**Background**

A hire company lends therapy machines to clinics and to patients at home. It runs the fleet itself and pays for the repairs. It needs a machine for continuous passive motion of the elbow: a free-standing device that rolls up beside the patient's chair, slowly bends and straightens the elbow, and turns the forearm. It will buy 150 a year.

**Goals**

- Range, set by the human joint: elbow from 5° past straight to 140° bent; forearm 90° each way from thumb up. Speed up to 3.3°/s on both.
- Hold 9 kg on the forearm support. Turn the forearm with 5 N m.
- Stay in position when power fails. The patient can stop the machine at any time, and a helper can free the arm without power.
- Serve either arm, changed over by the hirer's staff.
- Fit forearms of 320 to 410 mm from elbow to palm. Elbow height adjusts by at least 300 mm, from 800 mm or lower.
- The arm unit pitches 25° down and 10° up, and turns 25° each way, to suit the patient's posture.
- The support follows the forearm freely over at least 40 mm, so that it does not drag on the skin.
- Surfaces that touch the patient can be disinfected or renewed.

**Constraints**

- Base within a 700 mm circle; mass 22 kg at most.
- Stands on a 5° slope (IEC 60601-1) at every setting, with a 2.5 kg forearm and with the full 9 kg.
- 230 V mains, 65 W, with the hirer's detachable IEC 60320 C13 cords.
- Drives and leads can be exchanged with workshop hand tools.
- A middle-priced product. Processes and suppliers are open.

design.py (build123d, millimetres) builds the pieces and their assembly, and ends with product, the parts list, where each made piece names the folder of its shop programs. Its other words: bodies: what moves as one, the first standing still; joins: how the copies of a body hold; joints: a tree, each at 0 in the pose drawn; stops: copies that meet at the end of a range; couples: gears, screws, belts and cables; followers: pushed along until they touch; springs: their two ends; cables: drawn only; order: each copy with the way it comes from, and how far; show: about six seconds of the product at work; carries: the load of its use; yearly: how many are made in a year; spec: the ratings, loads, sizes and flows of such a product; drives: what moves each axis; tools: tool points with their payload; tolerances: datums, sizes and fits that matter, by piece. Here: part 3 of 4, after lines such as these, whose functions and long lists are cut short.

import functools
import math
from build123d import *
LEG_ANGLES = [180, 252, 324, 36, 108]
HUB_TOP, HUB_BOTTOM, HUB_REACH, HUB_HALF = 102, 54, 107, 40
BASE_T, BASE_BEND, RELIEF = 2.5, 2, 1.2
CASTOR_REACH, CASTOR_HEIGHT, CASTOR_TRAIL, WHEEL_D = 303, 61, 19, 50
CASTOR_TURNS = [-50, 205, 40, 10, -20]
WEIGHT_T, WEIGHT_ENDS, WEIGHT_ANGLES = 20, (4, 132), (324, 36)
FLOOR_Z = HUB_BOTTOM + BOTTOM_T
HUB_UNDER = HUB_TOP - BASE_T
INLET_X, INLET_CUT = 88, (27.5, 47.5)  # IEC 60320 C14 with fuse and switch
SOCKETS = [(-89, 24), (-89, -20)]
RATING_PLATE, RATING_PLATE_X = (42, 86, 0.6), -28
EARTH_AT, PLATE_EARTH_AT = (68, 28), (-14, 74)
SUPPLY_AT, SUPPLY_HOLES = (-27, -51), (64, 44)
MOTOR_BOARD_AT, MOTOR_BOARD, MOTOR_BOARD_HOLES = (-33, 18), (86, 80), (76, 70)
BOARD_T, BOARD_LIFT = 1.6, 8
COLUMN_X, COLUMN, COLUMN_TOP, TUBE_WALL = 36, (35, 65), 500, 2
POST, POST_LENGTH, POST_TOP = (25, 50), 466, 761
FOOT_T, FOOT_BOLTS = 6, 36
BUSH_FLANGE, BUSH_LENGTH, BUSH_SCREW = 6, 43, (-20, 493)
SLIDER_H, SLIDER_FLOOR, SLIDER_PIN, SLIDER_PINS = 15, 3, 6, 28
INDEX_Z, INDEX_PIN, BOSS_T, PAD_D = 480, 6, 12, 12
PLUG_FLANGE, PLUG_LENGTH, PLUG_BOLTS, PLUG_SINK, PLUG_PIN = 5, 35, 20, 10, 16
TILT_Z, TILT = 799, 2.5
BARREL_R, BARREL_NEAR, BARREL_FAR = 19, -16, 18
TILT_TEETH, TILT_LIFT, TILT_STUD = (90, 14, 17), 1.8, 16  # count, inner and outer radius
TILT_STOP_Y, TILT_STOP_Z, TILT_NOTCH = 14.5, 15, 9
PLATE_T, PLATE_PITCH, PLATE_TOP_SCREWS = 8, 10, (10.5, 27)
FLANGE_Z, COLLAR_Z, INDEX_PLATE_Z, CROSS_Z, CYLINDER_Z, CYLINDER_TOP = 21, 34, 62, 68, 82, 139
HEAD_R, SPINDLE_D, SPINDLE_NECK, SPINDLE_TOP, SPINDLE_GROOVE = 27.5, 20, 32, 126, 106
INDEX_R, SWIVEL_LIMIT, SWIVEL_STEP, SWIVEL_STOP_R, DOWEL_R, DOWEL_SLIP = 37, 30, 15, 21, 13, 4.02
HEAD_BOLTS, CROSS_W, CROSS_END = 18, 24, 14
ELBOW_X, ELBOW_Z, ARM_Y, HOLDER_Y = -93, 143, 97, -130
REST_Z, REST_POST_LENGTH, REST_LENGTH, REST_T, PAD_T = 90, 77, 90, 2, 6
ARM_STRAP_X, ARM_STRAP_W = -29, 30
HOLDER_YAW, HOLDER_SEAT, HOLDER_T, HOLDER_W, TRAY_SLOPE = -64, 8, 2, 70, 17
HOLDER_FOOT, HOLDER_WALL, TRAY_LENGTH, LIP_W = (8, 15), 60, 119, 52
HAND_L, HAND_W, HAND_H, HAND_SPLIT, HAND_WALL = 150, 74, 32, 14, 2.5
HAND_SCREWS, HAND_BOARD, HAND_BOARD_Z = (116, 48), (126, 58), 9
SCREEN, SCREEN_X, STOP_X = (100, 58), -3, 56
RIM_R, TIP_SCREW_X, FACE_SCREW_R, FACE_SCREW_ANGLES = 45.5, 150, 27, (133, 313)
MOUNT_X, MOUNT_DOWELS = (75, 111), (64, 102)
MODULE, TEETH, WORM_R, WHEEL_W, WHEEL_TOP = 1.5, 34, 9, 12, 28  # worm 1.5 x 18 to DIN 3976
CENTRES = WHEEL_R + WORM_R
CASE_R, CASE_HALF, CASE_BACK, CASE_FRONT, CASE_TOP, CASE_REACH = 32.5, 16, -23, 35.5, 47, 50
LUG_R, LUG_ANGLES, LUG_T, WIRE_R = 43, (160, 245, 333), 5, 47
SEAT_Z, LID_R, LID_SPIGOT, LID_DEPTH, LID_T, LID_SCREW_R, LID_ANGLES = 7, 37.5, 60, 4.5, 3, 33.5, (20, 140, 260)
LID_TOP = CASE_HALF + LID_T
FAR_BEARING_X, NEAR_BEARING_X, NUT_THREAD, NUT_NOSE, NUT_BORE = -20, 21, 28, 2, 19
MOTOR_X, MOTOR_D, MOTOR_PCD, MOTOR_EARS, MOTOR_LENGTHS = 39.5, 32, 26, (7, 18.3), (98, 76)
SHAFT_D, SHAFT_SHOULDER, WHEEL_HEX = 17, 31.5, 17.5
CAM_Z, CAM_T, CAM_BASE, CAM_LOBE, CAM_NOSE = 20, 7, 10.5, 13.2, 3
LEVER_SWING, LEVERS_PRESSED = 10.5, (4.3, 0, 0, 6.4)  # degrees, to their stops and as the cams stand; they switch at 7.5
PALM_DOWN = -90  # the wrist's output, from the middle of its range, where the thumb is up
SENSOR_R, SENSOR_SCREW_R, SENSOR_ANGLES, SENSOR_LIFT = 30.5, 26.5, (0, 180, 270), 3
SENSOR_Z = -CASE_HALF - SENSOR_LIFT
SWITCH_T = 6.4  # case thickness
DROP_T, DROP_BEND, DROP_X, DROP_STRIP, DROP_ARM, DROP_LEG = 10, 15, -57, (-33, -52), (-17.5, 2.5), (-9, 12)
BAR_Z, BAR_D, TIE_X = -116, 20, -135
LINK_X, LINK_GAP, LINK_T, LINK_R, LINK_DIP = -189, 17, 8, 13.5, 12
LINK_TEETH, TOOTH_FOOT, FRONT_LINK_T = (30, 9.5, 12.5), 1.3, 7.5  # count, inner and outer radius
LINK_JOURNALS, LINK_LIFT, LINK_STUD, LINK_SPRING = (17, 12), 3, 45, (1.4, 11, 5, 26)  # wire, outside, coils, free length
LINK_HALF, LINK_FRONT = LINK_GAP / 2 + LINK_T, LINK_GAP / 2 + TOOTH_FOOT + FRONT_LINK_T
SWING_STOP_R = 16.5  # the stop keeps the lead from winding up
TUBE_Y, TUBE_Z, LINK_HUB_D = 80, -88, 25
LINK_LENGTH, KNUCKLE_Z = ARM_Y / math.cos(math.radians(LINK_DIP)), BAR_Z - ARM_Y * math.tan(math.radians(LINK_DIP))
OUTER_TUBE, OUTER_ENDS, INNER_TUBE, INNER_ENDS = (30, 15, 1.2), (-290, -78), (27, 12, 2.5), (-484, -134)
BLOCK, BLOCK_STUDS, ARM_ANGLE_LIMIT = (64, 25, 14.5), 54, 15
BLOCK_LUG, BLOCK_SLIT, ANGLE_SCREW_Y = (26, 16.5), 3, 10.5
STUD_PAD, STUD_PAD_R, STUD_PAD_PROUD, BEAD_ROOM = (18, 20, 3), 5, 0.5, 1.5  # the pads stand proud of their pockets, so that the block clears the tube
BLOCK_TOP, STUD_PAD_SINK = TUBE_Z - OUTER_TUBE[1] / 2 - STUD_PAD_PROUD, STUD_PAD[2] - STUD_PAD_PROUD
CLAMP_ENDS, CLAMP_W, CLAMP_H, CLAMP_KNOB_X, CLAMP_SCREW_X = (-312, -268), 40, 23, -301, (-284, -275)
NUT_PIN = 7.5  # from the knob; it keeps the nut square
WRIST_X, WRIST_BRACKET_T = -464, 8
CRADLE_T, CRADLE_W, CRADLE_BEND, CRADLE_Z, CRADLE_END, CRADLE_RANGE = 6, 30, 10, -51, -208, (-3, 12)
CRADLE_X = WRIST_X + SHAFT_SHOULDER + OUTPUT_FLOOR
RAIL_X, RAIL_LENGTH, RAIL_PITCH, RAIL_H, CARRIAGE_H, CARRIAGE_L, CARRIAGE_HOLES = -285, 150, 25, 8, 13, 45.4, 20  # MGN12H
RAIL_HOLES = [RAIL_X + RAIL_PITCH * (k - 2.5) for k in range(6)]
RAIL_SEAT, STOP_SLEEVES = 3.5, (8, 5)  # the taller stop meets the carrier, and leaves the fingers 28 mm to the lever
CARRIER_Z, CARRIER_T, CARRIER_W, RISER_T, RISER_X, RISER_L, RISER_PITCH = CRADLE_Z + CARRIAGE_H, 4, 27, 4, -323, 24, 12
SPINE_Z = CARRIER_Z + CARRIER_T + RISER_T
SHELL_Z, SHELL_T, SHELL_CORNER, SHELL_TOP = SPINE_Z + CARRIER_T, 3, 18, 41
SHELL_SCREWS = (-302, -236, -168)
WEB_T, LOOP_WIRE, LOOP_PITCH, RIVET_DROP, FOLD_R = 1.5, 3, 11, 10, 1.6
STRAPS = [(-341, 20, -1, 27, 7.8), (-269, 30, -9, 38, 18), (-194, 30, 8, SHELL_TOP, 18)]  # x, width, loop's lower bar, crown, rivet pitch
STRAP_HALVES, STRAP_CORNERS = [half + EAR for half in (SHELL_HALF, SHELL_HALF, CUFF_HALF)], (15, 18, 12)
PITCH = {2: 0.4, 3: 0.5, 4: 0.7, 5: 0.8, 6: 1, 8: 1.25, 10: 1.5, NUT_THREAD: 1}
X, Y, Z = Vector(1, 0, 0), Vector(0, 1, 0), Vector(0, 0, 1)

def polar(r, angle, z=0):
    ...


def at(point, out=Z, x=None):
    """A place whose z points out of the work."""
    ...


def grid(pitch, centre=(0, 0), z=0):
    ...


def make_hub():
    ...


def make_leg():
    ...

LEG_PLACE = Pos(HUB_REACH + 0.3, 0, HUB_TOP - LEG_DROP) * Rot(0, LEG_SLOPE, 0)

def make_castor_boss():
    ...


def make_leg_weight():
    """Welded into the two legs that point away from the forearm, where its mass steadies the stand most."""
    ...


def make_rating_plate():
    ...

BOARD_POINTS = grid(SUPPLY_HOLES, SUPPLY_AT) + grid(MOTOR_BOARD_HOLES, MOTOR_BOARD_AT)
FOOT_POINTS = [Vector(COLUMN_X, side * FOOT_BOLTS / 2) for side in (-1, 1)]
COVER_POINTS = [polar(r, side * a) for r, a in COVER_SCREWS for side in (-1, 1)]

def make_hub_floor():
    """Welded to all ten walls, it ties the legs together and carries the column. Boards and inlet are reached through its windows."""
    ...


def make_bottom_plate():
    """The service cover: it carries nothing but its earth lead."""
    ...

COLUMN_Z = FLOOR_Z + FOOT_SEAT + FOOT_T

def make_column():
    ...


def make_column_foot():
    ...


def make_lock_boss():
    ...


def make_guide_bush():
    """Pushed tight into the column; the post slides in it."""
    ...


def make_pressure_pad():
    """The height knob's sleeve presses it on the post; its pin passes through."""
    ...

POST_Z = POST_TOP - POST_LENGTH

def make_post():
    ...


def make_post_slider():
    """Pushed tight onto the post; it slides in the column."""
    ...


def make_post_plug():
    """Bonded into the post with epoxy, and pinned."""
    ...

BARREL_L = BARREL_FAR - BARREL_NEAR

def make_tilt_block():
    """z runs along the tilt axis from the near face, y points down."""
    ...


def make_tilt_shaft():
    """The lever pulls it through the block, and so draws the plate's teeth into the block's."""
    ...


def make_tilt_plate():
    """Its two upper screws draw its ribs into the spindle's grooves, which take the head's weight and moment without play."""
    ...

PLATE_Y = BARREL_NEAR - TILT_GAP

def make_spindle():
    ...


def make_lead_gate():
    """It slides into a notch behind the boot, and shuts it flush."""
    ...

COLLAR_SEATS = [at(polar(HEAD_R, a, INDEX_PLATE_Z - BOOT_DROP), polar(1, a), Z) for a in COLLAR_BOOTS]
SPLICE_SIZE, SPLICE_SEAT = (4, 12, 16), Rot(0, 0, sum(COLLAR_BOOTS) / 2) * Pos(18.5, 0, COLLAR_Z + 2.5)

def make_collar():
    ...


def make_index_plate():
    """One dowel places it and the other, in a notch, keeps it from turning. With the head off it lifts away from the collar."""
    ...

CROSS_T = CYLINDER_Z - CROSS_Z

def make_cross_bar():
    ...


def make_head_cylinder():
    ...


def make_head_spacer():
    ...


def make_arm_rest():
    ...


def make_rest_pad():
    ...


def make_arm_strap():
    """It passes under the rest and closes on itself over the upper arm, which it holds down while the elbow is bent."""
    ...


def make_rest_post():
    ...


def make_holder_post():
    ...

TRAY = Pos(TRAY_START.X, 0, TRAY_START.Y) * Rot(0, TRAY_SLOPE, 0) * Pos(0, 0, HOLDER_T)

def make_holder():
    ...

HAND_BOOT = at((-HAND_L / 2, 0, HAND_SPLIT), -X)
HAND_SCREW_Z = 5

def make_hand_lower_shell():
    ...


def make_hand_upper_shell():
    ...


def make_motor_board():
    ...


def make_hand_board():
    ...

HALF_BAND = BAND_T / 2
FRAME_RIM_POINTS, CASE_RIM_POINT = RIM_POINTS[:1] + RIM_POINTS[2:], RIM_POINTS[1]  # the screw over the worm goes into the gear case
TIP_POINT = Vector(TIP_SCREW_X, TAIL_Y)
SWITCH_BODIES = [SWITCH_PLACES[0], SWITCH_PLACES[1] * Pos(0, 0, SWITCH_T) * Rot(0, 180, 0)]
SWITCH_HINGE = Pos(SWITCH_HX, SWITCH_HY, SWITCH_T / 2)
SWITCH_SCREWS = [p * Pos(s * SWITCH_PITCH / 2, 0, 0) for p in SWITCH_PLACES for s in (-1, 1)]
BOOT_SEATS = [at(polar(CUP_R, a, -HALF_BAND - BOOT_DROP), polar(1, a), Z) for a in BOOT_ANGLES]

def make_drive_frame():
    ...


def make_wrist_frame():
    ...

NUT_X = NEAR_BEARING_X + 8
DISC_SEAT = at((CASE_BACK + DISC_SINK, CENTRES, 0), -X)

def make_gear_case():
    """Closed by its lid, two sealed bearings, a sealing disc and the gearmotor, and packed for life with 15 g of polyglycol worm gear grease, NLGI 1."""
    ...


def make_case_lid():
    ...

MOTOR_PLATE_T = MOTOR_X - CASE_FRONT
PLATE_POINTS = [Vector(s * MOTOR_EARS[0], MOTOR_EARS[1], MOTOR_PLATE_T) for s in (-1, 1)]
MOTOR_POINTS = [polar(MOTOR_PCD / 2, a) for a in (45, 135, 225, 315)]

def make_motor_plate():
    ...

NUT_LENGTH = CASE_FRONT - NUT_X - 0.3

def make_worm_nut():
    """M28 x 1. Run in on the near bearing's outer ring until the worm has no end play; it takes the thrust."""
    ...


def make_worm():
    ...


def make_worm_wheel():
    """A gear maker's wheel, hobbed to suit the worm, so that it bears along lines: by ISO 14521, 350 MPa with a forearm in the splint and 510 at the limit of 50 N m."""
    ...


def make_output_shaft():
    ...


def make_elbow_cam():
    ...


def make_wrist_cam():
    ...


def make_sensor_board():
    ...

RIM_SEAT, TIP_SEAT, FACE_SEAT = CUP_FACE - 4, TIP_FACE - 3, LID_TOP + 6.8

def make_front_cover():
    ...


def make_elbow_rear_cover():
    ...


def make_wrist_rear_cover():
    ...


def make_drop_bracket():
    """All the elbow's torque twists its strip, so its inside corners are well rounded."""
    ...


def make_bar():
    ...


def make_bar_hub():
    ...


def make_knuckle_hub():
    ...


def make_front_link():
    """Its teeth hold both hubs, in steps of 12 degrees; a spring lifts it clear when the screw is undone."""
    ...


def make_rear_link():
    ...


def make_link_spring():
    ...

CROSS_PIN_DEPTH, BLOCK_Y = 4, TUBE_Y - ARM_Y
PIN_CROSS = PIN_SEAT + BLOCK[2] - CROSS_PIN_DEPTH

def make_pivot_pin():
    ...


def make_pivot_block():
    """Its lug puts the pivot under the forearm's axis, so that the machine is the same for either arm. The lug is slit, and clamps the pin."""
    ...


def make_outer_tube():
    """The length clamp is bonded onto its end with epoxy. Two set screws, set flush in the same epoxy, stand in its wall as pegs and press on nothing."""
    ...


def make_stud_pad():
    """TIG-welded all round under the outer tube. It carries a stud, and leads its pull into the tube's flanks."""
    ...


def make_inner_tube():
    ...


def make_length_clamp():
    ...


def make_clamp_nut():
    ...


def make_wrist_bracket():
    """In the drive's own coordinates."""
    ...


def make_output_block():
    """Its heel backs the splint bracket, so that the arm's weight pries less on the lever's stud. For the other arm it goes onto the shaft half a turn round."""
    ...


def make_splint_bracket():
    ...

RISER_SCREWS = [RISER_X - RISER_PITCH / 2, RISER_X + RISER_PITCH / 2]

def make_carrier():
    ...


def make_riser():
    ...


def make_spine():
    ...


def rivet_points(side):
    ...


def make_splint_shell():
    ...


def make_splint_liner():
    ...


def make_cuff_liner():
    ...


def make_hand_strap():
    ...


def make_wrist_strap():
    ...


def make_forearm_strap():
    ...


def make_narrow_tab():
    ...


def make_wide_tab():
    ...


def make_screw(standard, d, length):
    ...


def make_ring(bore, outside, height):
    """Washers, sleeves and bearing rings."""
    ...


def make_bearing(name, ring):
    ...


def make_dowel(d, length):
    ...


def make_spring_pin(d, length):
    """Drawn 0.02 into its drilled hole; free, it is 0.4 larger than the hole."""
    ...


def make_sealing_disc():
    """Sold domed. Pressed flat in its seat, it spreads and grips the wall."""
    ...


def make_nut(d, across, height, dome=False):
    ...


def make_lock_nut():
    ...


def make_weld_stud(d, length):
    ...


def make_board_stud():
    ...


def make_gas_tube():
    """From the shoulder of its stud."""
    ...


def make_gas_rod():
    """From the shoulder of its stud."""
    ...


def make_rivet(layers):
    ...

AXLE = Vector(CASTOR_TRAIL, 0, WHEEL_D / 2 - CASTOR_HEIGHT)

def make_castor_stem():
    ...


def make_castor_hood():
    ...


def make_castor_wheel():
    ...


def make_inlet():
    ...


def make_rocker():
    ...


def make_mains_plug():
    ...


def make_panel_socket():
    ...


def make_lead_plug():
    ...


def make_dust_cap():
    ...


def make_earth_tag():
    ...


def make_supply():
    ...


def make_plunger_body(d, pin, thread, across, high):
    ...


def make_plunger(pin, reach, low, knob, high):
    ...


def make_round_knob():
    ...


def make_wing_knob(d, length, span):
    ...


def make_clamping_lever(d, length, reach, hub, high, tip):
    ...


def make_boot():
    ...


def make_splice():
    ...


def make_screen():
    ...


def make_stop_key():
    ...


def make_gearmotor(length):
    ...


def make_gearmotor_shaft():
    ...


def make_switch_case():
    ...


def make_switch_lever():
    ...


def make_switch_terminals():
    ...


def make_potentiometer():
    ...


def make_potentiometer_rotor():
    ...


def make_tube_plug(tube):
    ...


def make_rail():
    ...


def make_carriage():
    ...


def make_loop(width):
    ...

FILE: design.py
def make_column_tie():
    with BuildPart() as tie:
        with BuildSketch():
            RectangleRounded(COLUMN[0] + 2.4, COLUMN[1] + 2.4, 2 * TUBE_WALL + 1.2)
            RectangleRounded(*COLUMN, 2 * TUBE_WALL, mode=Mode.SUBTRACT)
        extrude(amount=7)
    return tie.part


def make_bar_tie():
    with BuildPart() as tie:
        with BuildSketch(Plane.YZ):
            for grow, mode in ((1.2, Mode.ADD), (0, Mode.SUBTRACT)):
                Circle(BAR_D / 2 + grow, mode=mode)
                with Locations((0, -BAR_D / 2 - 2)):
                    Circle(4.5 + grow, mode=mode)
        extrude(amount=3.5, both=True)
    return tie.part


# ---------------------------------------------------------------- places

WORLD = Location()
HEAD = Pos(COLUMN_X, 0, TILT_Z) * Rot(0, TILT, 0)
ARM = HEAD * Pos(ELBOW_X, 0, ELBOW_Z)
DRIVES = ELBOW, WRIST = ARM * at((0, 0, 0), -Y, X), ARM * at((WRIST_X, ARM_Y, 0), X, -Z)
WORM = at((0, CENTRES, 0), X, Z)
OUTPUTS, WORMS = (ELBOW, WRIST * Rot(0, 0, PALM_DOWN)), (ELBOW * WORM, WRIST * WORM * Rot(0, 0, PALM_DOWN * TEETH))
SWITCHES, DRIVE_SEATS = [d * p for d in DRIVES for p in SWITCH_BODIES], [ELBOW * BOOT_SEATS[0], ELBOW * BOOT_SEATS[1], WRIST * BOOT_SEATS[0]]
MOTOR = WORM * at((0, 0, MOTOR_X), -Z, X)
SENSOR = at((0, 0, SENSOR_Z), -Z, X)
BARREL, TILT_SHAFT = at((COLUMN_X, BARREL_NEAR, TILT_Z), Y, X), HEAD * at((0, BARREL_NEAR, 0), Y, X)
SIDE_PLATE = HEAD * at((0, PLATE_Y, 0), -Y, X)
HOLDER = HEAD * Pos(0, HOLDER_Y, CYLINDER_Z + HOLDER_SEAT) * Rot(0, 0, HOLDER_YAW)
HAND = HOLDER * TRAY * Pos(TRAY_LENGTH + 2.4 - HAND_L / 2, 0, 0)
LINK_WAY = Vector(0, ARM_Y, KNUCKLE_Z - BAR_Z).normalized()
LINK = ARM * at((LINK_X, ARM_Y / 2, (BAR_Z + KNUCKLE_Z) / 2), -X, LINK_WAY)
BAR_HUB = ARM * at((LINK_X, 0, BAR_Z), -X, Z)
KNUCKLE = ARM * Pos(LINK_X, ARM_Y, KNUCKLE_Z)
PIVOT = ARM * Pos(LINK_X, ARM_Y, BLOCK_TOP)
TUBE = ARM * Pos(0, TUBE_Y, TUBE_Z)
CRADLE = ARM * Pos(0, ARM_Y, 0)
CASTORS = [Pos(polar(CASTOR_REACH, a, CASTOR_HEIGHT)) * Rot(0, 0, turn) for a, turn in zip(LEG_ANGLES, CASTOR_TURNS)]
LOOPS = [CRADLE * Pos(x, -half - WEB_T - FOLD_R, bar) for (x, _, bar, _, _), half in zip(STRAPS, STRAP_HALVES)]
HEIGHT_PIN = at((COLUMN_X, POST[1] / 2 + 27, INDEX_Z), Y)
SWIVEL_PIN = HEAD * at((INDEX_R, 0, INDEX_PLATE_Z), -Z)
EARTHS = at((*EARTH_AT, HUB_UNDER), -Z, X), Pos(*PLATE_EARTH_AT, FLOOR_Z)
BOARDS = [at((*p, HUB_UNDER - BOARD_LIFT), -Z, X) for p in (SUPPLY_AT, MOTOR_BOARD_AT)]
LEVER_SEAT = TILT_SHAFT * Pos(0, 0, BARREL_L + 2)

if __name__ == "__main__":
    cap, sunk, button, grub = [functools.partial(make_screw, s) for s in ("ISO4762", "ISO10642", "ISO7380", "ISO4026")]
    leg, castor_boss, leg_weight, stem, hood, wheel = make_leg(), make_castor_boss(), make_leg_weight(), make_castor_stem(), make_castor_hood(), make_castor_wheel()
    socket, socket_nut, lead_plug, dust_cap, boot = make_panel_socket(), make_nut(12, 15, 3), make_lead_plug(), make_dust_cap(), make_boot()
    gate, case, lid, motor_plate, worm, worm_wheel, shaft = make_lead_gate(), make_gear_case(), make_case_lid(), make_motor_plate(), make_worm(), make_worm_wheel(), make_output_shaft()
    worm_nut, motor_shaft, switch, sensor_board, pot, pot_rotor = make_worm_nut(), make_gearmotor_shaft(), make_switch_case(), make_sensor_board(), make_potentiometer(), make_potentiometer_rotor()
    front_cover, spacer, block_stud, dome_nut, wide_tab, wide_loop = make_front_cover(), make_head_spacer(), make_weld_stud(5, 16), make_nut(5, 8, 4, True), make_wide_tab(), make_loop(STRAPS[1][1])
    switch_lever, switch_terminals, strap_rivet, tab_rivet, sides = make_switch_lever(), make_switch_terminals(), make_rivet(1), make_rivet(2), (-1, 1)
    board_stud, earth_stud, earth_tag, earth_nut, sealing_disc, stud_pad = make_board_stud(), make_weld_stud(4, 12), make_earth_tag(), make_nut(4, 7, 3.2), make_sealing_disc(), make_stud_pad()
    assembly = Compound(children=[
        Pos(0, 0, HUB_TOP) * make_hub(),  # Hub-1
        *[Rot(0, 0, a) * LEG_PLACE * leg for a in LEG_ANGLES],  # Leg
        *[Rot(0, 0, a) * Pos(CASTOR_REACH, 0, CASTOR_HEIGHT) * castor_boss for a in LEG_ANGLES],  # Castor boss
        *[Rot(0, 0, a) * LEG_PLACE * Pos(0, 0, -BASE_T) * leg_weight for a in WEIGHT_ANGLES],  # Leg weight
        Pos(0, 0, FLOOR_Z) * make_hub_floor(),  # Hub floor-1
        Pos(RATING_PLATE_X, 0, HUB_TOP) * make_rating_plate(),  # Rating plate-1
        *[c * stem for c in CASTORS],  # Castor stem
        *[c * hood for c in CASTORS],  # Castor hood
        *[c * at(AXLE, Y * s) * wheel for c in CASTORS for s in sides],  # Castor wheel
        Pos(0, 0, HUB_BOTTOM) * make_bottom_plate(),  # Bottom plate-1
        *[at(p + Z * HUB_BOTTOM, -Z) * button(4, 8) for p in COVER_POINTS],  # Bottom screw
        Pos(INLET_X, 0, HUB_TOP) * make_inlet(),  # Mains inlet-1
        Pos(INLET_X, -14, HUB_TOP) * make_rocker(),  # Mains rocker-1
        Pos(INLET_X, 13.5, HUB_TOP + 3) * make_mains_plug(),  # Mains plug-1
        Pos(*SOCKETS[0], HUB_TOP) * socket,  # Drive socket-1
        Pos(*SOCKETS[1], HUB_TOP) * socket,  # Controller socket-1
        *[at((*p, HUB_UNDER), -Z) * socket_nut for p in SOCKETS],  # Socket nut
        *[Pos(*p, HUB_TOP) * Rot(0, 0, a) * dust_cap for p, a in zip(SOCKETS, (160, 285))],  # Dust cap
        Pos(*SOCKETS[0], HUB_TOP) * lead_plug,  # Drive plug-1
        Pos(*SOCKETS[1], HUB_TOP) * lead_plug,  # Controller plug-1
        *[e * earth_stud for e in EARTHS],  # Earth stud
        *[e * Pos(0, 0, 4) * earth_tag for e in EARTHS],  # Earth tag
        *[e * Pos(0, 0, z) * earth_nut for e in EARTHS for z in (0.8, 4.8)],  # Earth nut
        BOARDS[0] * make_supply(),  # Power supply-1
        BOARDS[1] * make_motor_board(),  # Motor board-1
        *[at(p + Z * HUB_UNDER, -Z) * board_stud for p in BOARD_POINTS],  # Board stud
        *[at(p + Z * (HUB_UNDER - BOARD_LIFT - BOARD_T), -Z) * cap(3, 6) for p in BOARD_POINTS],  # Board screw
        Pos(COLUMN_X, 0, COLUMN_Z) * make_column(),  # Column-1
        Pos(COLUMN_X, 0, COLUMN_Z - FOOT_T) * make_column_foot(),  # Column foot-1
        at((COLUMN_X, COLUMN[1] / 2, INDEX_Z), Y, Z) * make_lock_boss(),  # Lock boss-1
        *[at(p + Z * FLOOR_Z, -Z) * sunk(6, 12) for p in FOOT_POINTS],  # Column bolt

        Pos(COLUMN_X, 0, 441) * make_column_tie(),  # Column tie-1
        Pos(COLUMN_X, 0, COLUMN_TOP) * make_guide_bush(),  # Guide bush-1
        *[at((COLUMN_X + s * COLUMN[0] / 2, *BUSH_SCREW), X * s) * button(3, 4) for s in sides],  # Bush screw
        at((COLUMN_X, POST[1] / 2, INDEX_Z), Y) * make_pressure_pad(),  # Pressure pad-1
        HEIGHT_PIN * make_plunger_body(12, INDEX_PIN, 22, 14, 6),  # Height pin body-1
        HEIGHT_PIN * make_plunger(INDEX_PIN, 31, 6.3, 34, 22),  # Height pin-1
        Pos(COLUMN_X, 0, POST_Z) * make_post(),  # Post-1
        Pos(COLUMN_X, 0, POST_Z) * make_post_slider(),  # Post slider-1
        *[at((COLUMN_X - 15, s * SLIDER_PINS / 2, POST_Z + SLIDER_PIN), X) * make_dowel(5, 30) for s in sides],  # Slider pin
        Pos(COLUMN_X, 0, POST_TOP) * make_post_plug(),  # Post plug-1
        at((COLUMN_X - 12, 0, POST_TOP - PLUG_PIN), X) * make_spring_pin(5, 24),  # Plug pin-1
        *[at((COLUMN_X, s * PLUG_BOLTS / 2, POST_TOP - PLUG_LENGTH + PLUG_SINK), -Z) * cap(6, 40) for s in sides],  # Plug bolt
        Pos(COLUMN_X, 0, POST_TOP - PLUG_LENGTH) * make_gas_tube(),  # Gas spring tube-1
        Pos(COLUMN_X, 0, COLUMN_Z) * make_gas_rod(),  # Gas spring rod-1
        at((COLUMN_X, 0, COLUMN_Z - FOOT_T), -Z) * make_nut(6, 10, 3),  # Rod nut-1
        BARREL * make_tilt_block(),  # Tilt block-1
        TILT_SHAFT * make_tilt_shaft(),  # Tilt shaft-1
        HEAD * Pos(0, TILT_STOP_Y, TILT_STOP_Z) * make_spring_pin(6, 16),  # Tilt stop pin-1
        TILT_SHAFT * Pos(0, 0, BARREL_L) * make_ring(8.4, 24, 2),  # Tilt washer-1
        LEVER_SEAT * Rot(0, 0, 60) * make_clamping_lever(8, TILT_STUD, 63, 18.5, 26, 39),  # Tilt lever-1
        SIDE_PLATE * make_tilt_plate(),  # Tilt plate-1
        *[SIDE_PLATE * Pos(0, k * PLATE_PITCH, PLATE_T) * sunk(4, 16) for k in (-1, 0, 1)],  # Shaft screw
        *[SIDE_PLATE * Pos(s * PLATE_TOP_SCREWS[0], PLATE_TOP_SCREWS[1], PLATE_T) * sunk(5, 20) for s in sides],  # Spindle screw
        HEAD * make_spindle(),  # Spindle-1
        HEAD * make_collar(),  # Collar-1
        *[HEAD * p * boot for p in COLLAR_SEATS],  # Collar boot
        *[HEAD * p * gate for p in COLLAR_SEATS],  # Collar gate
        HEAD * SPLICE_SEAT * make_splice(),  # Lead connector-1
        HEAD * Pos(0, 0, INDEX_PLATE_Z) * make_index_plate(),  # Index plate-1
        *[HEAD * Pos(s * DOWEL_R, 0, INDEX_PLATE_Z - 6.5) * make_dowel(4, 12) for s in sides],  # Index dowel
        HEAD * Pos(0, SWIVEL_STOP_R, INDEX_PLATE_Z - 5) * make_spring_pin(4, 16),  # Swivel stop pin-1
        SWIVEL_PIN * make_plunger_body(8, 4, 5, 10, 4),  # Swivel pin body-1
        SWIVEL_PIN * make_plunger(4, 10, 4.3, 15, 14),  # Swivel pin-1
        HEAD * Pos(0, 0, CROSS_Z) * make_cross_bar(),  # Cross bar-1
        HEAD * Pos(0, 0, CYLINDER_Z) * make_head_cylinder(),  # Head cylinder-1
        HEAD * at((0, 18.5, SPINDLE_GROOVE), Y) * grub(5, 10),  # Retaining screw-1
        HEAD * at((0, 26.5, SPINDLE_GROOVE), Y) * grub(5, 8),  # Lock screw-1
        *[HEAD * Pos(s * HEAD_BOLTS, 0, CYLINDER_TOP) * spacer for s in sides],  # Head spacer
        *[HEAD * at((s * HEAD_BOLTS, 0, CROSS_Z + 5.5), -Z) * cap(5, 80) for s in sides],  # Head bolt
        HEAD * Pos(0, ARM_Y, REST_Z) * make_rest_post(),  # Rest post-1
        HEAD * Pos(0, ARM_Y, REST_Z) * make_arm_rest(),  # Arm rest-1
        HEAD * Pos(0, ARM_Y, REST_Z) * make_rest_pad(),  # Rest pad-1
        HEAD * Pos(ARM_STRAP_X, ARM_Y, REST_Z) * make_arm_strap(),  # Arm strap-1
        HEAD * at((0, ARM_Y + 16, CROSS_Z + CROSS_T / 2), Y, X) * make_wing_knob(5, 10, 24),  # Rest knob-1
        HEAD * Pos(0, HOLDER_Y, CYLINDER_Z) * make_holder_post(),  # Holder post-1
        HEAD * at((12, HOLDER_Y, CROSS_Z + CROSS_T / 2), X) * grub(5, 6),  # Holder set screw-1
        HOLDER * make_holder(),  # Holder-1
        HOLDER * Pos(0, 0, HOLDER_T) * button(6, 12),  # Holder screw-1
        HAND * make_hand_lower_shell(),  # Hand lower shell-1
        HAND * make_hand_upper_shell(),  # Hand upper shell-1
        HAND * Pos(0, 0, HAND_BOARD_Z) * make_hand_board(),  # Hand board-1
        HAND * Pos(SCREEN_X, 0, HAND_H - 1.2) * make_screen(),  # Touch screen-1
        HAND * Pos(STOP_X, 0, HAND_H) * make_stop_key(),  # Stop key-1
        HAND * HAND_BOOT * boot,  # Hand boot-1
        *[HAND * at(p, -Z) * make_screw("TAPPING", 2.9, 16) for p in grid(HAND_SCREWS, z=HAND_SCREW_Z)],  # Hand screw
        ELBOW * make_drive_frame(),  # Drive frame-1
        WRIST * make_wrist_frame(),  # Wrist frame-1
        *[d * case for d in DRIVES],  # Gear case
        *[d * at(polar(LUG_R, a, -HALF_BAND - LUG_T), -Z) * button(4, 12) for d in DRIVES for a in LUG_ANGLES],  # Case screw
        *[d * lid for d in DRIVES],  # Case lid
        *[d * Pos(polar(LID_SCREW_R, a, LID_TOP)) * sunk(3, 8) for d in DRIVES for a in LID_ANGLES],  # Lid screw
        *[p * shaft for p in OUTPUTS],  # Output shaft
        *[p * worm_wheel for p in OUTPUTS],  # Worm wheel
        *[d * Pos(0, 0, SEAT_Z) * make_bearing("6003", "inner") for d in DRIVES],  # Front bearing inner ring
        *[d * Pos(0, 0, SEAT_Z) * make_bearing("6003", "outer") for d in DRIVES],  # Front bearing outer ring
        *[d * at((0, 0, -SEAT_Z), -Z) * make_bearing("6903", "inner") for d in DRIVES],  # Rear bearing inner ring
        *[d * at((0, 0, -SEAT_Z), -Z) * make_bearing("6903", "outer") for d in DRIVES],  # Rear bearing outer ring
        *[p * worm for p in WORMS],  # Worm
        *[d * WORM * Pos(0, 0, FAR_BEARING_X) * make_bearing("707", "inner") for d in DRIVES],  # Far bearing inner ring
        *[d * WORM * Pos(0, 0, FAR_BEARING_X) * make_bearing("707", "outer") for d in DRIVES],  # Far bearing outer ring
        *[d * WORM * Pos(0, 0, NEAR_BEARING_X) * make_bearing("7000", "inner") for d in DRIVES],  # Near bearing inner ring
        *[d * WORM * Pos(0, 0, NEAR_BEARING_X) * make_bearing("7000", "outer") for d in DRIVES],  # Near bearing outer ring
        *[d * WORM * Pos(0, 0, NUT_X) * worm_nut for d in DRIVES],  # Worm nut
        *[d * DISC_SEAT * sealing_disc for d in DRIVES],  # Sealing disc
        *[d * WORM * Pos(0, 0, CASE_FRONT) * motor_plate for d in DRIVES],  # Motor plate
        *[d * WORM * Pos(p + Z * CASE_FRONT) * cap(3, 10) for d in DRIVES for p in PLATE_POINTS],  # Plate screw
        ELBOW * MOTOR * make_gearmotor(MOTOR_LENGTHS[0]),  # Gearmotor-1
        ELBOW * MOTOR * motor_shaft,  # Gearmotor shaft-1
        WRIST * MOTOR * make_gearmotor(MOTOR_LENGTHS[1]),  # Wrist gearmotor-1
        WRIST * MOTOR * motor_shaft,  # Wrist gearmotor shaft-1
        *[d * MOTOR * Pos(p + Z * MOTOR_PLATE_T) * sunk(3, 8) for d in DRIVES for p in MOTOR_POINTS],  # Motor screw
        OUTPUTS[0] * Pos(0, 0, CAM_Z) * make_elbow_cam(),  # Elbow cam-1
        OUTPUTS[1] * Pos(0, 0, CAM_Z) * make_wrist_cam(),  # Wrist cam-1
        *[p * switch for p in SWITCHES],  # Limit switch
        *[p * SWITCH_HINGE * Rot(0, 0, -pressed) * SWITCH_HINGE.inverse() * switch_lever for p, pressed in zip(SWITCHES, LEVERS_PRESSED)],  # Switch lever
        *[p * switch_terminals for p in SWITCHES],  # Switch terminals
        *[d * p * Pos(0, 0, SWITCH_T) * make_screw("ISO7045", 2, 10) for d in DRIVES for p in SWITCH_SCREWS],  # Switch screw
        *[d * SENSOR * sensor_board for d in DRIVES],  # Sensor board
        *[d * SENSOR * Pos(0, 0, BOARD_T) * pot for d in DRIVES],  # Potentiometer
        *[p * SENSOR * Pos(0, 0, BOARD_T + 0.1) * pot_rotor for p in OUTPUTS],  # Potentiometer rotor
        *[d * Pos(polar(SENSOR_SCREW_R, a, SENSOR_Z)) * make_ring(3.2, 6, SENSOR_LIFT) for d in DRIVES for a in SENSOR_ANGLES],  # Sensor spacer
        *[d * at(polar(SENSOR_SCREW_R, a, SENSOR_Z - BOARD_T), -Z) * cap(3, 10) for d in DRIVES for a in SENSOR_ANGLES],  # Sensor screw
        *[d * front_cover for d in DRIVES],  # Front cover
        ELBOW * make_elbow_rear_cover(),  # Elbow rear cover-1
        WRIST * make_wrist_rear_cover(),  # Wrist rear cover-1
        *[p * boot for p in DRIVE_SEATS],  # Drive boot
        *[p * gate for p in DRIVE_SEATS],  # Drive gate
        *[d * at(p + Z * s * RIM_SEAT, Z * s) * cap(3, 25) for d in DRIVES for s in sides for p in FRAME_RIM_POINTS],  # Rim screw
        *[d * at(CASE_RIM_POINT + Z * s * RIM_SEAT, Z * s) * cap(3, 16) for d in DRIVES for s in sides],  # Short rim screw
        *[d * at(TIP_POINT + Z * s * TIP_SEAT, Z * s) * cap(3, 10) for d in DRIVES for s in sides],  # Tip screw
        *[d * Pos(polar(FACE_SCREW_R, a, FACE_SEAT)) * cap(3, 10) for d in DRIVES for a in FACE_SCREW_ANGLES],  # Face screw
        ARM * make_drop_bracket(),  # Drop bracket-1
        ELBOW * Pos(0, 0, SHAFT_SHOULDER + DROP_T) * make_ring(6.4, 17, 3),  # Heavy washer-1
        ELBOW * Pos(0, 0, SHAFT_SHOULDER + DROP_T + 3) * button(6, 16),  # Output screw-1
        ARM * at((DROP_X, 0, BAR_Z), -X, Z) * make_bar(),  # Bar-1
        ARM * Pos(TIE_X, 0, BAR_Z) * make_bar_tie(),  # Bar tie-1
        BAR_HUB * make_bar_hub(),  # Bar hub-1
        BAR_HUB * at((-20, 0, 0), X) * make_spring_pin(4, 32),  # Hub pin-1
        LINK * Pos(SWING_STOP_R - LINK_LENGTH / 2, 0, -LINK_HALF) * make_spring_pin(4, 32),  # Swing stop pin-1
        LINK * Pos(0, 0, -LINK_GAP / 2) * make_link_spring(),  # Link spring-1
        LINK * Pos(0, 0, LINK_GAP / 2 + TOOTH_FOOT) * make_front_link(),  # Front link-1
        LINK * at((0, 0, -LINK_GAP / 2), -Z, X) * make_rear_link(),  # Rear link-1
        LINK * Pos(0, 0, LINK_FRONT) * cap(6, LINK_STUD),  # Link screw-1
        LINK * at((0, 0, -LINK_HALF - LINK_LIFT), -Z) * make_lock_nut(),  # Link nut-1
        KNUCKLE * at((0, 0, 0), -X, Z) * make_knuckle_hub(),  # Knuckle hub-1
        KNUCKLE * make_pivot_pin(),  # Pivot pin-1
        KNUCKLE * at((-16, 0, 0), X) * make_spring_pin(4, 32),  # Knuckle pin-1
        KNUCKLE * at((0, -10.5, PIN_CROSS), Y) * make_spring_pin(4, 16),  # Cross pin-1
        PIVOT * make_pivot_block(),  # Pivot block-1
        PIVOT * at((BLOCK_LUG[0] / 2, ANGLE_SCREW_Y, -BLOCK[2] / 2), X) * cap(6, 25),  # Angle screw-1
        *[PIVOT * Pos(s * (BLOCK[0] - STUD_PAD[0]) / 2, BLOCK_Y, -STUD_PAD_SINK) * stud_pad for s in sides],  # Stud pad
        *[PIVOT * at((s * BLOCK_STUDS / 2, BLOCK_Y, -STUD_PAD_SINK), -Z) * block_stud for s in sides],  # Block stud
        *[PIVOT * at((s * BLOCK_STUDS / 2, BLOCK_Y, -BLOCK[2]), -Z) * dome_nut for s in sides],  # Block nut
        TUBE * make_outer_tube(),  # Outer tube-1
        TUBE * make_length_clamp(),  # Length clamp-1
        *[TUBE * Pos(x, 0, CLAMP_H / 2) * grub(4, 5) for x in CLAMP_SCREW_X],  # Clamp set screw
        TUBE * Pos(CLAMP_KNOB_X, 0, INNER_TUBE[2] - INNER_TUBE[1] / 2) * make_clamp_nut(),  # Clamp nut-1
        TUBE * Pos(CLAMP_KNOB_X - NUT_PIN, 0, 0.5 - CLAMP_H / 2) * make_spring_pin(3, 10),  # Nut pin-1
        TUBE * at((CLAMP_KNOB_X, 0, -CLAMP_H / 2), -Z) * make_round_knob(),  # Length knob-1
        TUBE * make_inner_tube(),  # Inner tube-1
        TUBE * Pos(INNER_ENDS[0], 0, 0) * make_tube_plug(INNER_TUBE),  # Inner tube plug-1
        TUBE * Pos(OUTER_ENDS[1], 0, 0) * Rot(0, 0, 180) * make_tube_plug(OUTER_TUBE),  # Outer tube plug-1
        WRIST * make_wrist_bracket(),  # Wrist bracket-1
        *[WRIST * at((x, -WRIST_BRACKET_T, 0), -Y) * button(5, 16) for x in MOUNT_X],  # Wrist screw
        *[WRIST * at((x, -WRIST_BRACKET_T, 0), Y) * make_dowel(5, 16) for x in MOUNT_DOWELS],  # Wrist dowel
        WRIST * Pos(0, 0, SHAFT_SHOULDER) * make_output_block(),  # Output block-1
        CRADLE * at((CRADLE_X + CRADLE_T, 0, 0), X) * make_ring(6.4, 18, 1.6),  # Output washer-1
        CRADLE * at((CRADLE_X + CRADLE_T + 1.6, 0, 0), X, -Z) * make_clamping_lever(6, 20, 36, 12, 14, 18),  # Splint lever-1
        CRADLE * make_splint_bracket(),  # Splint bracket-1
        CRADLE * Pos(RAIL_X, 0, CRADLE_Z) * make_rail(),  # Rail-1
        *[CRADLE * Pos(x, 0, CRADLE_Z + RAIL_SEAT) * cap(3, 8) for x in RAIL_HOLES[1:-1]],  # Rail screw
        CRADLE * Pos(RAIL_HOLES[0], 0, CRADLE_Z + RAIL_SEAT) * make_ring(3.2, 6, STOP_SLEEVES[0]),  # Front stop sleeve-1
        CRADLE * Pos(RAIL_HOLES[0], 0, CRADLE_Z + RAIL_SEAT + STOP_SLEEVES[0]) * cap(3, 16),  # Front stop screw-1
        CRADLE * Pos(RAIL_HOLES[-1], 0, CRADLE_Z + RAIL_SEAT) * make_ring(3.2, 6, STOP_SLEEVES[1]),  # Stop sleeve-1
        CRADLE * Pos(RAIL_HOLES[-1], 0, CRADLE_Z + RAIL_SEAT + STOP_SLEEVES[1]) * cap(3, 12),  # Stop screw-1
        CRADLE * Pos(RAIL_X, 0, CRADLE_Z) * make_carriage(),  # Carriage-1
        CRADLE * Pos(0, 0, CARRIER_Z) * make_carrier(),  # Carrier-1
        *[CRADLE * Pos(p) * button(3, 6) for p in grid((CARRIAGE_HOLES, CARRIAGE_HOLES), (RAIL_X, 0), CARRIER_Z + CARRIER_T - 1.2)],  # Carrier screw
        CRADLE * Pos(0, 0, CARRIER_Z + CARRIER_T) * make_riser(),  # Riser-1
        CRADLE * Pos(0, 0, SPINE_Z) * make_spine(),  # Spine-1
        *[CRADLE * Pos(x, 0, SHELL_Z) * sunk(4, 12) for x in RISER_SCREWS],  # Riser screw
        CRADLE * make_splint_shell(),  # Splint shell-1
        *[CRADLE * Pos(x, 0, SHELL_Z + SHELL_T) * sunk(4, 8) for x in SHELL_SCREWS[:2]],  # Shell screw
        CRADLE * Pos(SHELL_SCREWS[2], 0, SHELL_Z + SHELL_T) * sunk(4, 12),  # Cuff screw-1
        CRADLE * at((SHELL_SCREWS[2], 0, SPINE_Z), -Z) * make_ring(4.3, 9, 0.8),  # Cuff washer-1
        CRADLE * at((SHELL_SCREWS[2], 0, SPINE_Z - 0.8), -Z) * make_nut(4, 7, 3.2, True),  # Cuff nut-1
        CRADLE * make_splint_liner(),  # Splint liner-1
        CRADLE * make_cuff_liner(),  # Cuff liner-1
        CRADLE * Pos(STRAPS[0][0], 0, 0) * make_hand_strap(),  # Hand strap-1
        CRADLE * Pos(STRAPS[1][0], 0, 0) * make_wrist_strap(),  # Wrist strap-1
        CRADLE * Pos(STRAPS[2][0], 0, 0) * make_forearm_strap(),  # Forearm strap-1
        LOOPS[0] * make_narrow_tab(),  # Narrow tab-1
        *[p * wide_tab for p in LOOPS[1:]],  # Wide tab
        LOOPS[0] * make_loop(STRAPS[0][1]),  # Narrow loop-1
        *[p * wide_loop for p in LOOPS[1:]],  # Wide loop
        *[CRADLE * at(p + Y * WEB_T, Y) * strap_rivet for p in rivet_points(1)],  # Strap rivet
        *[CRADLE * at(p - Y * 2 * WEB_T, -Y) * tab_rivet for p in rivet_points(-1)],  # Tab rivet
    ])


# ---------------------------------------------------------------- the product

def spot(place, *point):
    return list((place * Pos(*point)).position) if point else list(place.position)


def way(place, direction):
    return list((place * Pos(direction)).position - place.position)


def one(*names, k=1):
    return [f"{name}-{k}" for name in names]


def some(name, count, k=1):
    """The k-th set of so many copies."""
    return [f"{name}-{(k - 1) * count + i + 1}" for i in range(count)]


def made(material, finish, *names, **more):
    return {name: {"folder": name.lower().replace(" ", "_"), "material": material, "finish": finish, **more} for name in names}


def bought(name, finish, material, grams, *threads):
    return {"bought": name, "finish": finish, "material": material, "grams": grams, **({"threads": list(threads)} if threads else {})}


def thread(male, d, start, end, pitch=None):
    ends = [[0, 0, p] if isinstance(p, (int, float)) else list(p) for p in (start, end)]
    return {"male": male, "d": d, "pitch": pitch or PITCH[d], "from": ends[0], "to": ends[1]}


WHITE, BLACK, BRIGHT = "#f1f3f0 paint", "#1c1c1f plastic", "stainless steel"
CASTOR, INLET = "hooded twin castor 50 mm with brake, stem M10 x 15, 40 kg", "IEC appliance inlet with switch and fuse T 1.6 A, C14, 250 V 10 A, snap-in, 2.5 mm"
GEARMOTORS = {"Gearmotor": ("planetary gear motor 32 mm, 24 V, 295:1, 20 rpm, 4.5 N m, 0.75 A, Hall encoder, hexagon shaft 5", 350),
              "Wrist gearmotor": ("planetary gear motor 32 mm, short, 24 V, 295:1, 20 rpm, 1.2 N m, 0.25 A, Hall encoder, hexagon shaft 5", 220)}
RAIL, GAS_SPRING = "profile rail and carriage miniature 12, long, 150 long, 3.72 kN", "gas spring 8/18, stroke 380, 90 N, damped, M6 studs"
POLES = {"Drive": 12, "Controller": 8}  # neither plug fits the other's socket
POT, BOOT = "hollow-shaft rotary position potentiometer 10k, 333 degrees, 4 mm D bore", "strain-relief bush with tail, grips a 5 mm cable, hole 8"
SWITCH = "subminiature microswitch with lever, roller, 20 x 10, 5 A, solder"
PLUNGERS = "clamping knob with index plunger M12x1.5, pin 6, travel 6, knob 34", "index plunger M8x1, short, pin 4, travel 5"
# The worm nuts, the gas spring's studs, the wrist screws and the screws inside the drives, at their outputs and in the head are set with thread-locking adhesive, which no join names
STANDARD = {
    "ISO4762 M3x6": ["Board screw"], "ISO4762 M3x8": ["Rail screw"], "ISO4762 M3x10": ["Sensor screw", "Tip screw", "Face screw", "Plate screw"], "ISO4762 M3x12": ["Stop screw"],
    "ISO4762 M3x16": ["Short rim screw", "Front stop screw"], "ISO4762 M3x25": ["Rim screw"], "ISO4762 M5x80": ["Head bolt"], "ISO4762 M6x25": ["Angle screw"], "ISO4762 M6x40": ["Plug bolt"],
    "ISO7045 M2x10": ["Switch screw"], "TAPPING 2.9x16": ["Hand screw"],
    "ISO7380 M3x4": ["Bush screw"], "ISO7380 M3x6": ["Carrier screw"], "ISO7380 M4x8": ["Bottom screw"], "ISO7380 M4x12": ["Case screw"], "ISO7380 M5x16": ["Wrist screw"],
    "ISO7380 M6x12": ["Holder screw"], "ISO7380 M6x16": ["Output screw"], "ISO10642 M3x8": ["Lid screw", "Motor screw"], "ISO10642 M4x8": ["Shell screw"],
    "ISO10642 M4x12": ["Cuff screw", "Riser screw"], "ISO10642 M4x16": ["Shaft screw"], "ISO10642 M5x20": ["Spindle screw"], "ISO10642 M6x12": ["Column bolt"],
    "ISO4026 M4x5": ["Clamp set screw"], "ISO4026 M5x6": ["Holder set screw"], "ISO4026 M5x8": ["Lock screw"], "ISO4026 M5x10": ["Retaining screw"],
    "ISO2338 4x12": ["Index dowel"], "ISO2338 5x16": ["Wrist dowel"], "ISO2338 5x30": ["Slider pin"], "ISO4035 M6": ["Rod nut"], "ISO7040 M6": ["Link nut"],
    "ISO4032 M4": ["Earth nut"], "DIN1587 M4": ["Cuff nut"], "DIN1587 M5": ["Block nut"], "ISO7089 M4": ["Cuff washer"], "RIVET 4x4.5": ["Strap rivet"], "RIVET 4x6": ["Tab rivet"],
    **{f"BEARING {size}": [f"{name} bearing {ring} ring" for ring in ("inner", "outer")] for name, size in (("Front", 6003), ("Rear", 6903))},
}
HIGH_TENSILE = ("Spindle screw", "Shaft screw", "Angle screw")  # class 10.9
SPRING_PINS = {"Nut pin": (3, 10), "Swivel stop pin": (4, 16), "Cross pin": (4, 16), "Swing stop pin": (4, 32), "Knuckle pin": (4, 32), "Hub pin": (4, 32),
               "Plug pin": (5, 24), "Tilt stop pin": (6, 16)}
WORM_BEARINGS = {"Near": ("angular contact ball bearing 7000 A, 10 x 26 x 8", 6, 13), "Far": ("angular contact ball bearing 707 A, 7 x 19 x 6", 2.5, 5)}
PIECES = {
    **made("mild steel S235", WHITE, "Hub", "Leg", "Castor boss", "Leg weight", "Hub floor", "Bottom plate", "Column", "Column foot", "Lock boss", "Outer tube", "Stud pad", "Wrist bracket"),
    **made("structural steel S355", WHITE, "Post", "Inner tube"),
    **made("structural steel S355", "black paint", "Carrier", "Riser", "Spine"),
    **made("structural steel S355", "nickel", "Drop bracket", "Bar", "Splint bracket"),
    **made("alloy steel 42CrMo4", "nickel", "Tilt plate"),  # quenched and tempered to at least 1,000 MPa
    **made("stainless steel 304", BRIGHT, "Tilt block", "Index plate", "Rest post", "Arm rest"),
    **made("stainless steel 303", BRIGHT, "Spindle", "Pivot pin", "Output block"),
    **made("spring steel", "zinc steel", "Link spring"),
    **made("aluminium 6061-T6", "aluminium", "Post plug", "Cross bar", "Head cylinder", "Head spacer", "Holder post", "Case lid", "Motor plate", "Pivot block"),
    **made("aluminium 6061-T6", "aluminium", "Gear case", threads=[thread(False, NUT_THREAD, (CASE_FRONT, CENTRES, 0), (NUT_X + NUT_NOSE - 1.5, CENTRES, 0))]),
    **made("aluminium 7075-T6", "aluminium", "Front link"),
    **made("aluminium 7075-T6", "aluminium", "Rear link", threads=[thread(False, 6, 0, LINK_T)]),
    **made("aluminium 5052-H32", "aluminium", "Rating plate"),
    **made("aluminium 6061-T6", "black anodised", "Length clamp"),
    **made("aluminium 7075-T6", "black anodised", "Drive frame", "Wrist frame"),
    **made("aluminium 5052-H32", WHITE, "Holder"),
    **made("case-hardening steel 16MnCr5", "steel", "Worm"),
    **made("alloy steel 42CrMo4", "blackened steel", "Output shaft", "Tilt shaft"),
    **made("brass C360", "brass", "Worm nut", threads=[thread(True, NUT_THREAD, NUT_NOSE, NUT_LENGTH)]),
    **made("brass C360", "brass", "Pressure pad", "Clamp nut"),
    **made("brass C360", "nickel", "Bar hub", "Knuckle hub"),
    **made("acetal (POM)", BLACK, "Guide bush", "Post slider", "Elbow cam", "Wrist cam"),
    **made("PA12", WHITE, "Front cover", "Elbow rear cover", "Wrist rear cover"),
    **made("PA12", WHITE, "Drive gate", folder="lead_gate"),
    **made("PA12", "black paint", "Collar gate", folder="lead_gate"),
    **made("PA12", BLACK, "Collar"),
    **made("PA12", "black paint", "Splint shell"),
    **made("PA12", "#35343c plastic", "Hand lower shell", "Hand upper shell"),
    **made("foam", "black foam", "Rest pad", "Splint liner", "Cuff liner"),
    **made("fabric", "black fabric", "Arm strap", "Hand strap", "Wrist strap", "Forearm strap", "Narrow tab", "Wide tab"),
    **made("FR4", "green", "Motor board", "Hand board", "Sensor board"),
    **{name: {"bought": standard, "finish": "steel" if "BEARING" in standard else "zinc steel" if name in HIGH_TENSILE else BRIGHT} for standard, names in STANDARD.items() for name in names},
    **{name: bought(f"slotted spring pin ISO 8752 {d} x {length}, heavy duty", "oiled spring steel", "spring steel", round(0.0037 * d * d * length, 1)) for name, (d, length) in SPRING_PINS.items()},
    **{f"{name} bearing {ring} ring": bought(unit, "steel", "bearing steel", g) for name, (unit, *grams) in WORM_BEARINGS.items() for ring, g in zip(("inner", "outer"), grams)},
    "Worm wheel": bought("hobbed worm wheel, module 1.5, 34 teeth, right hand, for a single-start worm of 18, CuSn12, hexagon bore 17.5", "bronze", "phosphor bronze", 164),
    "Sealing disc": bought("sealing disc DIN 470, 14 mm", "zinc steel", "mild steel", 1.4),
    "Gas spring tube": bought(GAS_SPRING, "black paint", "steel", 230, thread(True, 6, 0, 9)),
    "Gas spring rod": bought(GAS_SPRING, "chrome", "steel C45", 165, thread(True, 6, 0, -10)),
    "Castor stem": bought(CASTOR, "zinc steel", "zinc steel", 23.3, thread(True, 10, 0, 15)),
    "Castor hood": bought(CASTOR, BLACK, "pa6", 30.6),
    "Castor wheel": bought(CASTOR, BLACK, "pa6", 17.3),
    "Mains inlet": bought(INLET, BLACK, "pa6", 27),
    "Mains rocker": bought(INLET, "red plastic", "pc", 1.5),
    "Mains plug": bought("mains cord with C13 plug, 3 x 0.75, 250 V 10 A", BLACK, "pvc", 150),
    **{f"{name} socket": bought(f"M12 panel socket, {poles} poles, 30 V 1.5 A", BLACK, "pa6", 12, thread(True, 12, 0, -11, 1), thread(True, 12, 4, 13, 1)) for name, poles in POLES.items()},
    **{f"{name} plug": bought(f"moulded M12 cable plug, {poles} poles, 30 V 1.5 A", BLACK, "tpu", 16, thread(False, 12, 4.2, 13, 1)) for name, poles in POLES.items()},
    "Socket nut": bought("panel nut M12 x 1", "nickel", "brass", 2, thread(False, 12, 0, 3, 1)),
    "Dust cap": bought("M12 dust cap with tether", "black rubber", "rubber", 2),
    "Earth stud": bought("weld stud M4 x 12, ISO 13918 PT", "copper", "mild steel", 1.3, thread(True, 4, 0.8, 12)),
    "Block stud": bought("weld stud M5 x 16, ISO 13918 PT", "copper", "mild steel", 2.6, thread(True, 5, 0.8, 16)),
    "Earth tag": bought("ring terminal M4, 0.75 mm2", "tin", "copper", 0.8),
    "Power supply": bought("open frame medical power supply 100-240 V to 24 V, 2.7 A, 65 W", "dark green plastic", "electronics", 110),

    "Board stud": bought("tapped weld stud M3, 5 x 8, ISO 13918 IT", "copper", "mild steel", 1, thread(False, 3, BOARD_LIFT, 2)),
    "Front stop sleeve": bought("spacer sleeve M3 x 8, brass", "nickel", "brass", 1.3),
    "Stop sleeve": bought("spacer sleeve M3 x 5, brass", "nickel", "brass", 0.8),
    "Sensor spacer": bought("spacer sleeve M3 x 3, nylon", "white plastic", "pa6", 0.1),
    "Column tie": bought("hook-and-loop cable tie 7 mm", "#4a4d5c fabric", "fabric", 2),
    "Bar tie": bought("hook-and-loop cable tie 7 mm, short", "#4a4d5c fabric", "fabric", 1),
    "Length knob": bought("round knob 27, M6x14 stud", BLACK, "pa6 on a steel stud", 13, thread(True, 6, 0, -14)),
    "Link screw": bought("hexagon socket head screw M6 x 45, ISO 4762", BRIGHT, "stainless steel", 13, thread(True, 6, 0, -LINK_STUD)),
    "Rest knob": bought("wing knob 24, M5x10 stud", BLACK, "pa6 on a steel stud", 6, thread(True, 5, 0, -10)),
    "Tilt lever": bought("adjustable clamping lever M8 x 16, lever 63 mm, zinc", "grey paint", "zinc on a steel stud", 80, thread(True, 8, 0, -TILT_STUD)),
    "Splint lever": bought("adjustable clamping lever M6 x 20, lever 36 mm, zinc", "grey paint", "zinc on a steel stud", 24, thread(True, 6, 0, -20)),
    "Tilt washer": bought("large washer M8, ISO 7093", BRIGHT, "stainless steel", 6),
    "Output washer": bought("large washer M6, ISO 7093", BRIGHT, "stainless steel", 2.8),
    "Heavy washer": bought("heavy washer M6, DIN 7349, 6.4 x 17 x 3", BRIGHT, "stainless steel", 4.6),
    "Height pin body": bought(PLUNGERS[0], "zinc steel", "zinc steel", 20, thread(True, 12, 0, -22, 1.5)),
    "Height pin": bought(PLUNGERS[0], "black", "steel pin with a pa6 knob", 22),
    "Swivel pin body": bought(PLUNGERS[1], "blackened steel", "steel", 4, thread(True, 8, 0, -5, 1)),
    "Swivel pin": bought(PLUNGERS[1], "black", "steel pin with a pa6 knob", 4),
    **{name: bought(BOOT, "black rubber", "rubber", 1.2) for name in ("Collar boot", "Hand boot", "Drive boot")},
    "Lead connector": bought("wire-to-wire connector, 12 poles in two rows, 50 V 2 A", "white plastic", "pa6", 2),
    "Touch screen": bought("TFT display 4 inch with touch glass, SPI, 5 V 0.6 W", "#5d6468 glass", "glass", 55),
    "Stop key": bought("snap-in push button 12 mm, latching, two normally closed contacts, 24 V 1 A", "#6b2020 plastic", "pa6", 4),
    **{name: bought(unit, "steel", "steel and zinc", grams, *[thread(False, 3, p, p - Z * 6) for p in MOTOR_POINTS]) for name, (unit, grams) in GEARMOTORS.items()},
    **{f"{name} shaft": bought(unit, "steel", "steel C45", 4) for name, (unit, _) in GEARMOTORS.items()},
    "Limit switch": bought(SWITCH, BLACK, "pbt", 1.3),
    "Switch terminals": bought(SWITCH, "silver-plated", "brass", 0.28),
    "Switch lever": bought(SWITCH, BRIGHT, "stainless steel 301", 0.25),
    "Potentiometer": bought(POT, BLACK, "pbt", 0.3),
    "Potentiometer rotor": bought(POT, "white plastic", "pbt", 0.1),
    "Inner tube plug": bought("ribbed plug for flat-oval tube 27 x 12", BLACK, "ldpe", 2),
    "Outer tube plug": bought("ribbed plug for flat-oval tube 30 x 15", BLACK, "ldpe", 3),
    "Rail": bought(RAIL, "ground steel", "bearing steel", 98),
    "Carriage": bought(RAIL, "ground steel", "bearing steel", 54, *[thread(False, 3, p, p - Z * 3.7) for p in grid((CARRIAGE_HOLES, CARRIAGE_HOLES), z=CARRIAGE_H)]),
    "Narrow loop": bought("wire loop for 20 mm webbing", "nickel", "steel", 3.8),
    "Wide loop": bought("wire loop for 30 mm webbing", "blackened steel", "steel", 4.9),
}


MOTORS, FRAMES = [one(name, f"{name} shaft") for name in GEARMOTORS], one("Drive frame", "Wrist frame")


def drive_bodies(k):
    """What stands, what turns with the worm and what turns with the output, in drive k."""
    motor, shaft = MOTORS[k - 1]
    fixed = [motor, FRAMES[k - 1]] + one("Gear case", "Case lid", "Motor plate", "Worm nut", "Sealing disc", "Sensor board", "Potentiometer", "Front cover", *[f"{b} bearing outer ring" for b in ("Front", "Rear", "Near", "Far")], k=k)
    sets = {"Case screw": 3, "Lid screw": 3, "Plate screw": 2, "Motor screw": 4, "Limit switch": 2, "Switch terminals": 2, "Switch screw": 4, "Sensor spacer": 3, "Sensor screw": 3, "Rim screw": 6, "Short rim screw": 2, "Tip screw": 2, "Face screw": 2}
    return (fixed + [copy for name, count in sets.items() for copy in some(name, count, k)],
            [shaft] + one("Worm", "Near bearing inner ring", "Far bearing inner ring", k=k),
            one("Output shaft", "Worm wheel", "Potentiometer rotor", "Front bearing inner ring", "Rear bearing inner ring", k=k))


(ELBOW_FIXED, ELBOW_WORM, ELBOW_OUTPUT), (WRIST_FIXED, WRIST_WORM, WRIST_OUTPUT) = drive_bodies(1), drive_bodies(2)
STRAP_SETS = list(zip(one("Hand strap", "Wrist strap", "Forearm strap"), one("Narrow tab") + some("Wide tab", 2), one("Narrow loop") + some("Wide loop", 2)))
PANEL_SOCKETS = one("Drive socket", "Controller socket")
BODIES = {
    "stand": ["Hub-1"],
    **{f"castor {k}": one("Castor hood", k=k) for k in range(1, 6)},
    **{f"wheel {k}": one("Castor wheel", k=k) for k in range(1, 11)},
    "height pin": one("Height pin"),
    "post": one("Post", "Post slider", "Post plug", "Plug pin", "Gas spring tube", "Tilt block", "Tilt washer") + some("Slider pin", 2) + some("Plug bolt", 2),
    "tilt lever": one("Tilt lever"),
    "neck": one("Tilt shaft", "Tilt stop pin", "Tilt plate", "Spindle", "Collar", "Lead connector", "Index plate", "Swivel stop pin", "Swivel pin body")
    + some("Index dowel", 2) + some("Shaft screw", 3) + some("Spindle screw", 2) + some("Collar boot", 2) + some("Collar gate", 2),
    "swivel pin": one("Swivel pin"),
    "head": one("Cross bar", "Head cylinder", "Retaining screw", "Lock screw", "Rest knob", "Holder post", "Holder set screw", "Holder", "Holder screw", "Hand lower shell", "Hand upper shell", "Hand board",
                "Touch screen", "Stop key", "Hand boot", "Elbow rear cover") + some("Head spacer", 2) + some("Head bolt", 2) + some("Hand screw", 4) + some("Drive boot", 2) + some("Drive gate", 2) + ELBOW_FIXED,
    "arm rest": one("Rest post", "Arm rest", "Rest pad", "Arm strap"),
    "elbow worm": ELBOW_WORM,
    "crank": one("Elbow cam", "Drop bracket", "Heavy washer", "Output screw", "Bar", "Bar tie", "Bar hub", "Hub pin") + ELBOW_OUTPUT,
    "links": one("Rear link", "Swing stop pin", "Link spring"),
    "link screw": one("Link screw", "Link nut"),
    "front link": one("Front link"),
    "knuckle": one("Knuckle hub", "Pivot pin", "Knuckle pin", "Cross pin"),
    "outer arm": one("Pivot block", "Angle screw", "Outer tube", "Outer tube plug", "Length clamp", "Clamp nut", "Nut pin", "Length knob") + some("Stud pad", 2) + some("Block stud", 2) + some("Block nut", 2)
    + some("Clamp set screw", 2),
    "inner arm": one("Inner tube", "Inner tube plug", "Wrist bracket", "Wrist rear cover") + one("Drive boot", "Drive gate", k=3) + some("Wrist screw", 2) + some("Wrist dowel", 2) + WRIST_FIXED,
    "wrist worm": WRIST_WORM,
    "wrist output": one("Wrist cam", "Output block", "Output washer", "Splint lever") + WRIST_OUTPUT,
    **{f"limit {k}": one("Switch lever", k=k) for k in range(1, 5)},
    "cradle": one("Splint bracket", "Rail", "Front stop sleeve", "Front stop screw", "Stop sleeve", "Stop screw") + some("Rail screw", 4),
    "splint": one("Carriage", "Carrier", "Riser", "Spine", "Splint shell", "Splint liner", "Cuff liner", "Cuff screw", "Cuff washer", "Cuff nut") + some("Carrier screw", 4) + some("Riser screw", 2)
    + some("Shell screw", 2) + some("Strap rivet", 6) + some("Tab rivet", 6) + [copy for copies in STRAP_SETS for copy in copies],
}


def joins(kind, *pairs):
    """Each first copy with every copy after it."""
    return [[first, other, kind] for first, *others in pairs for other in others]
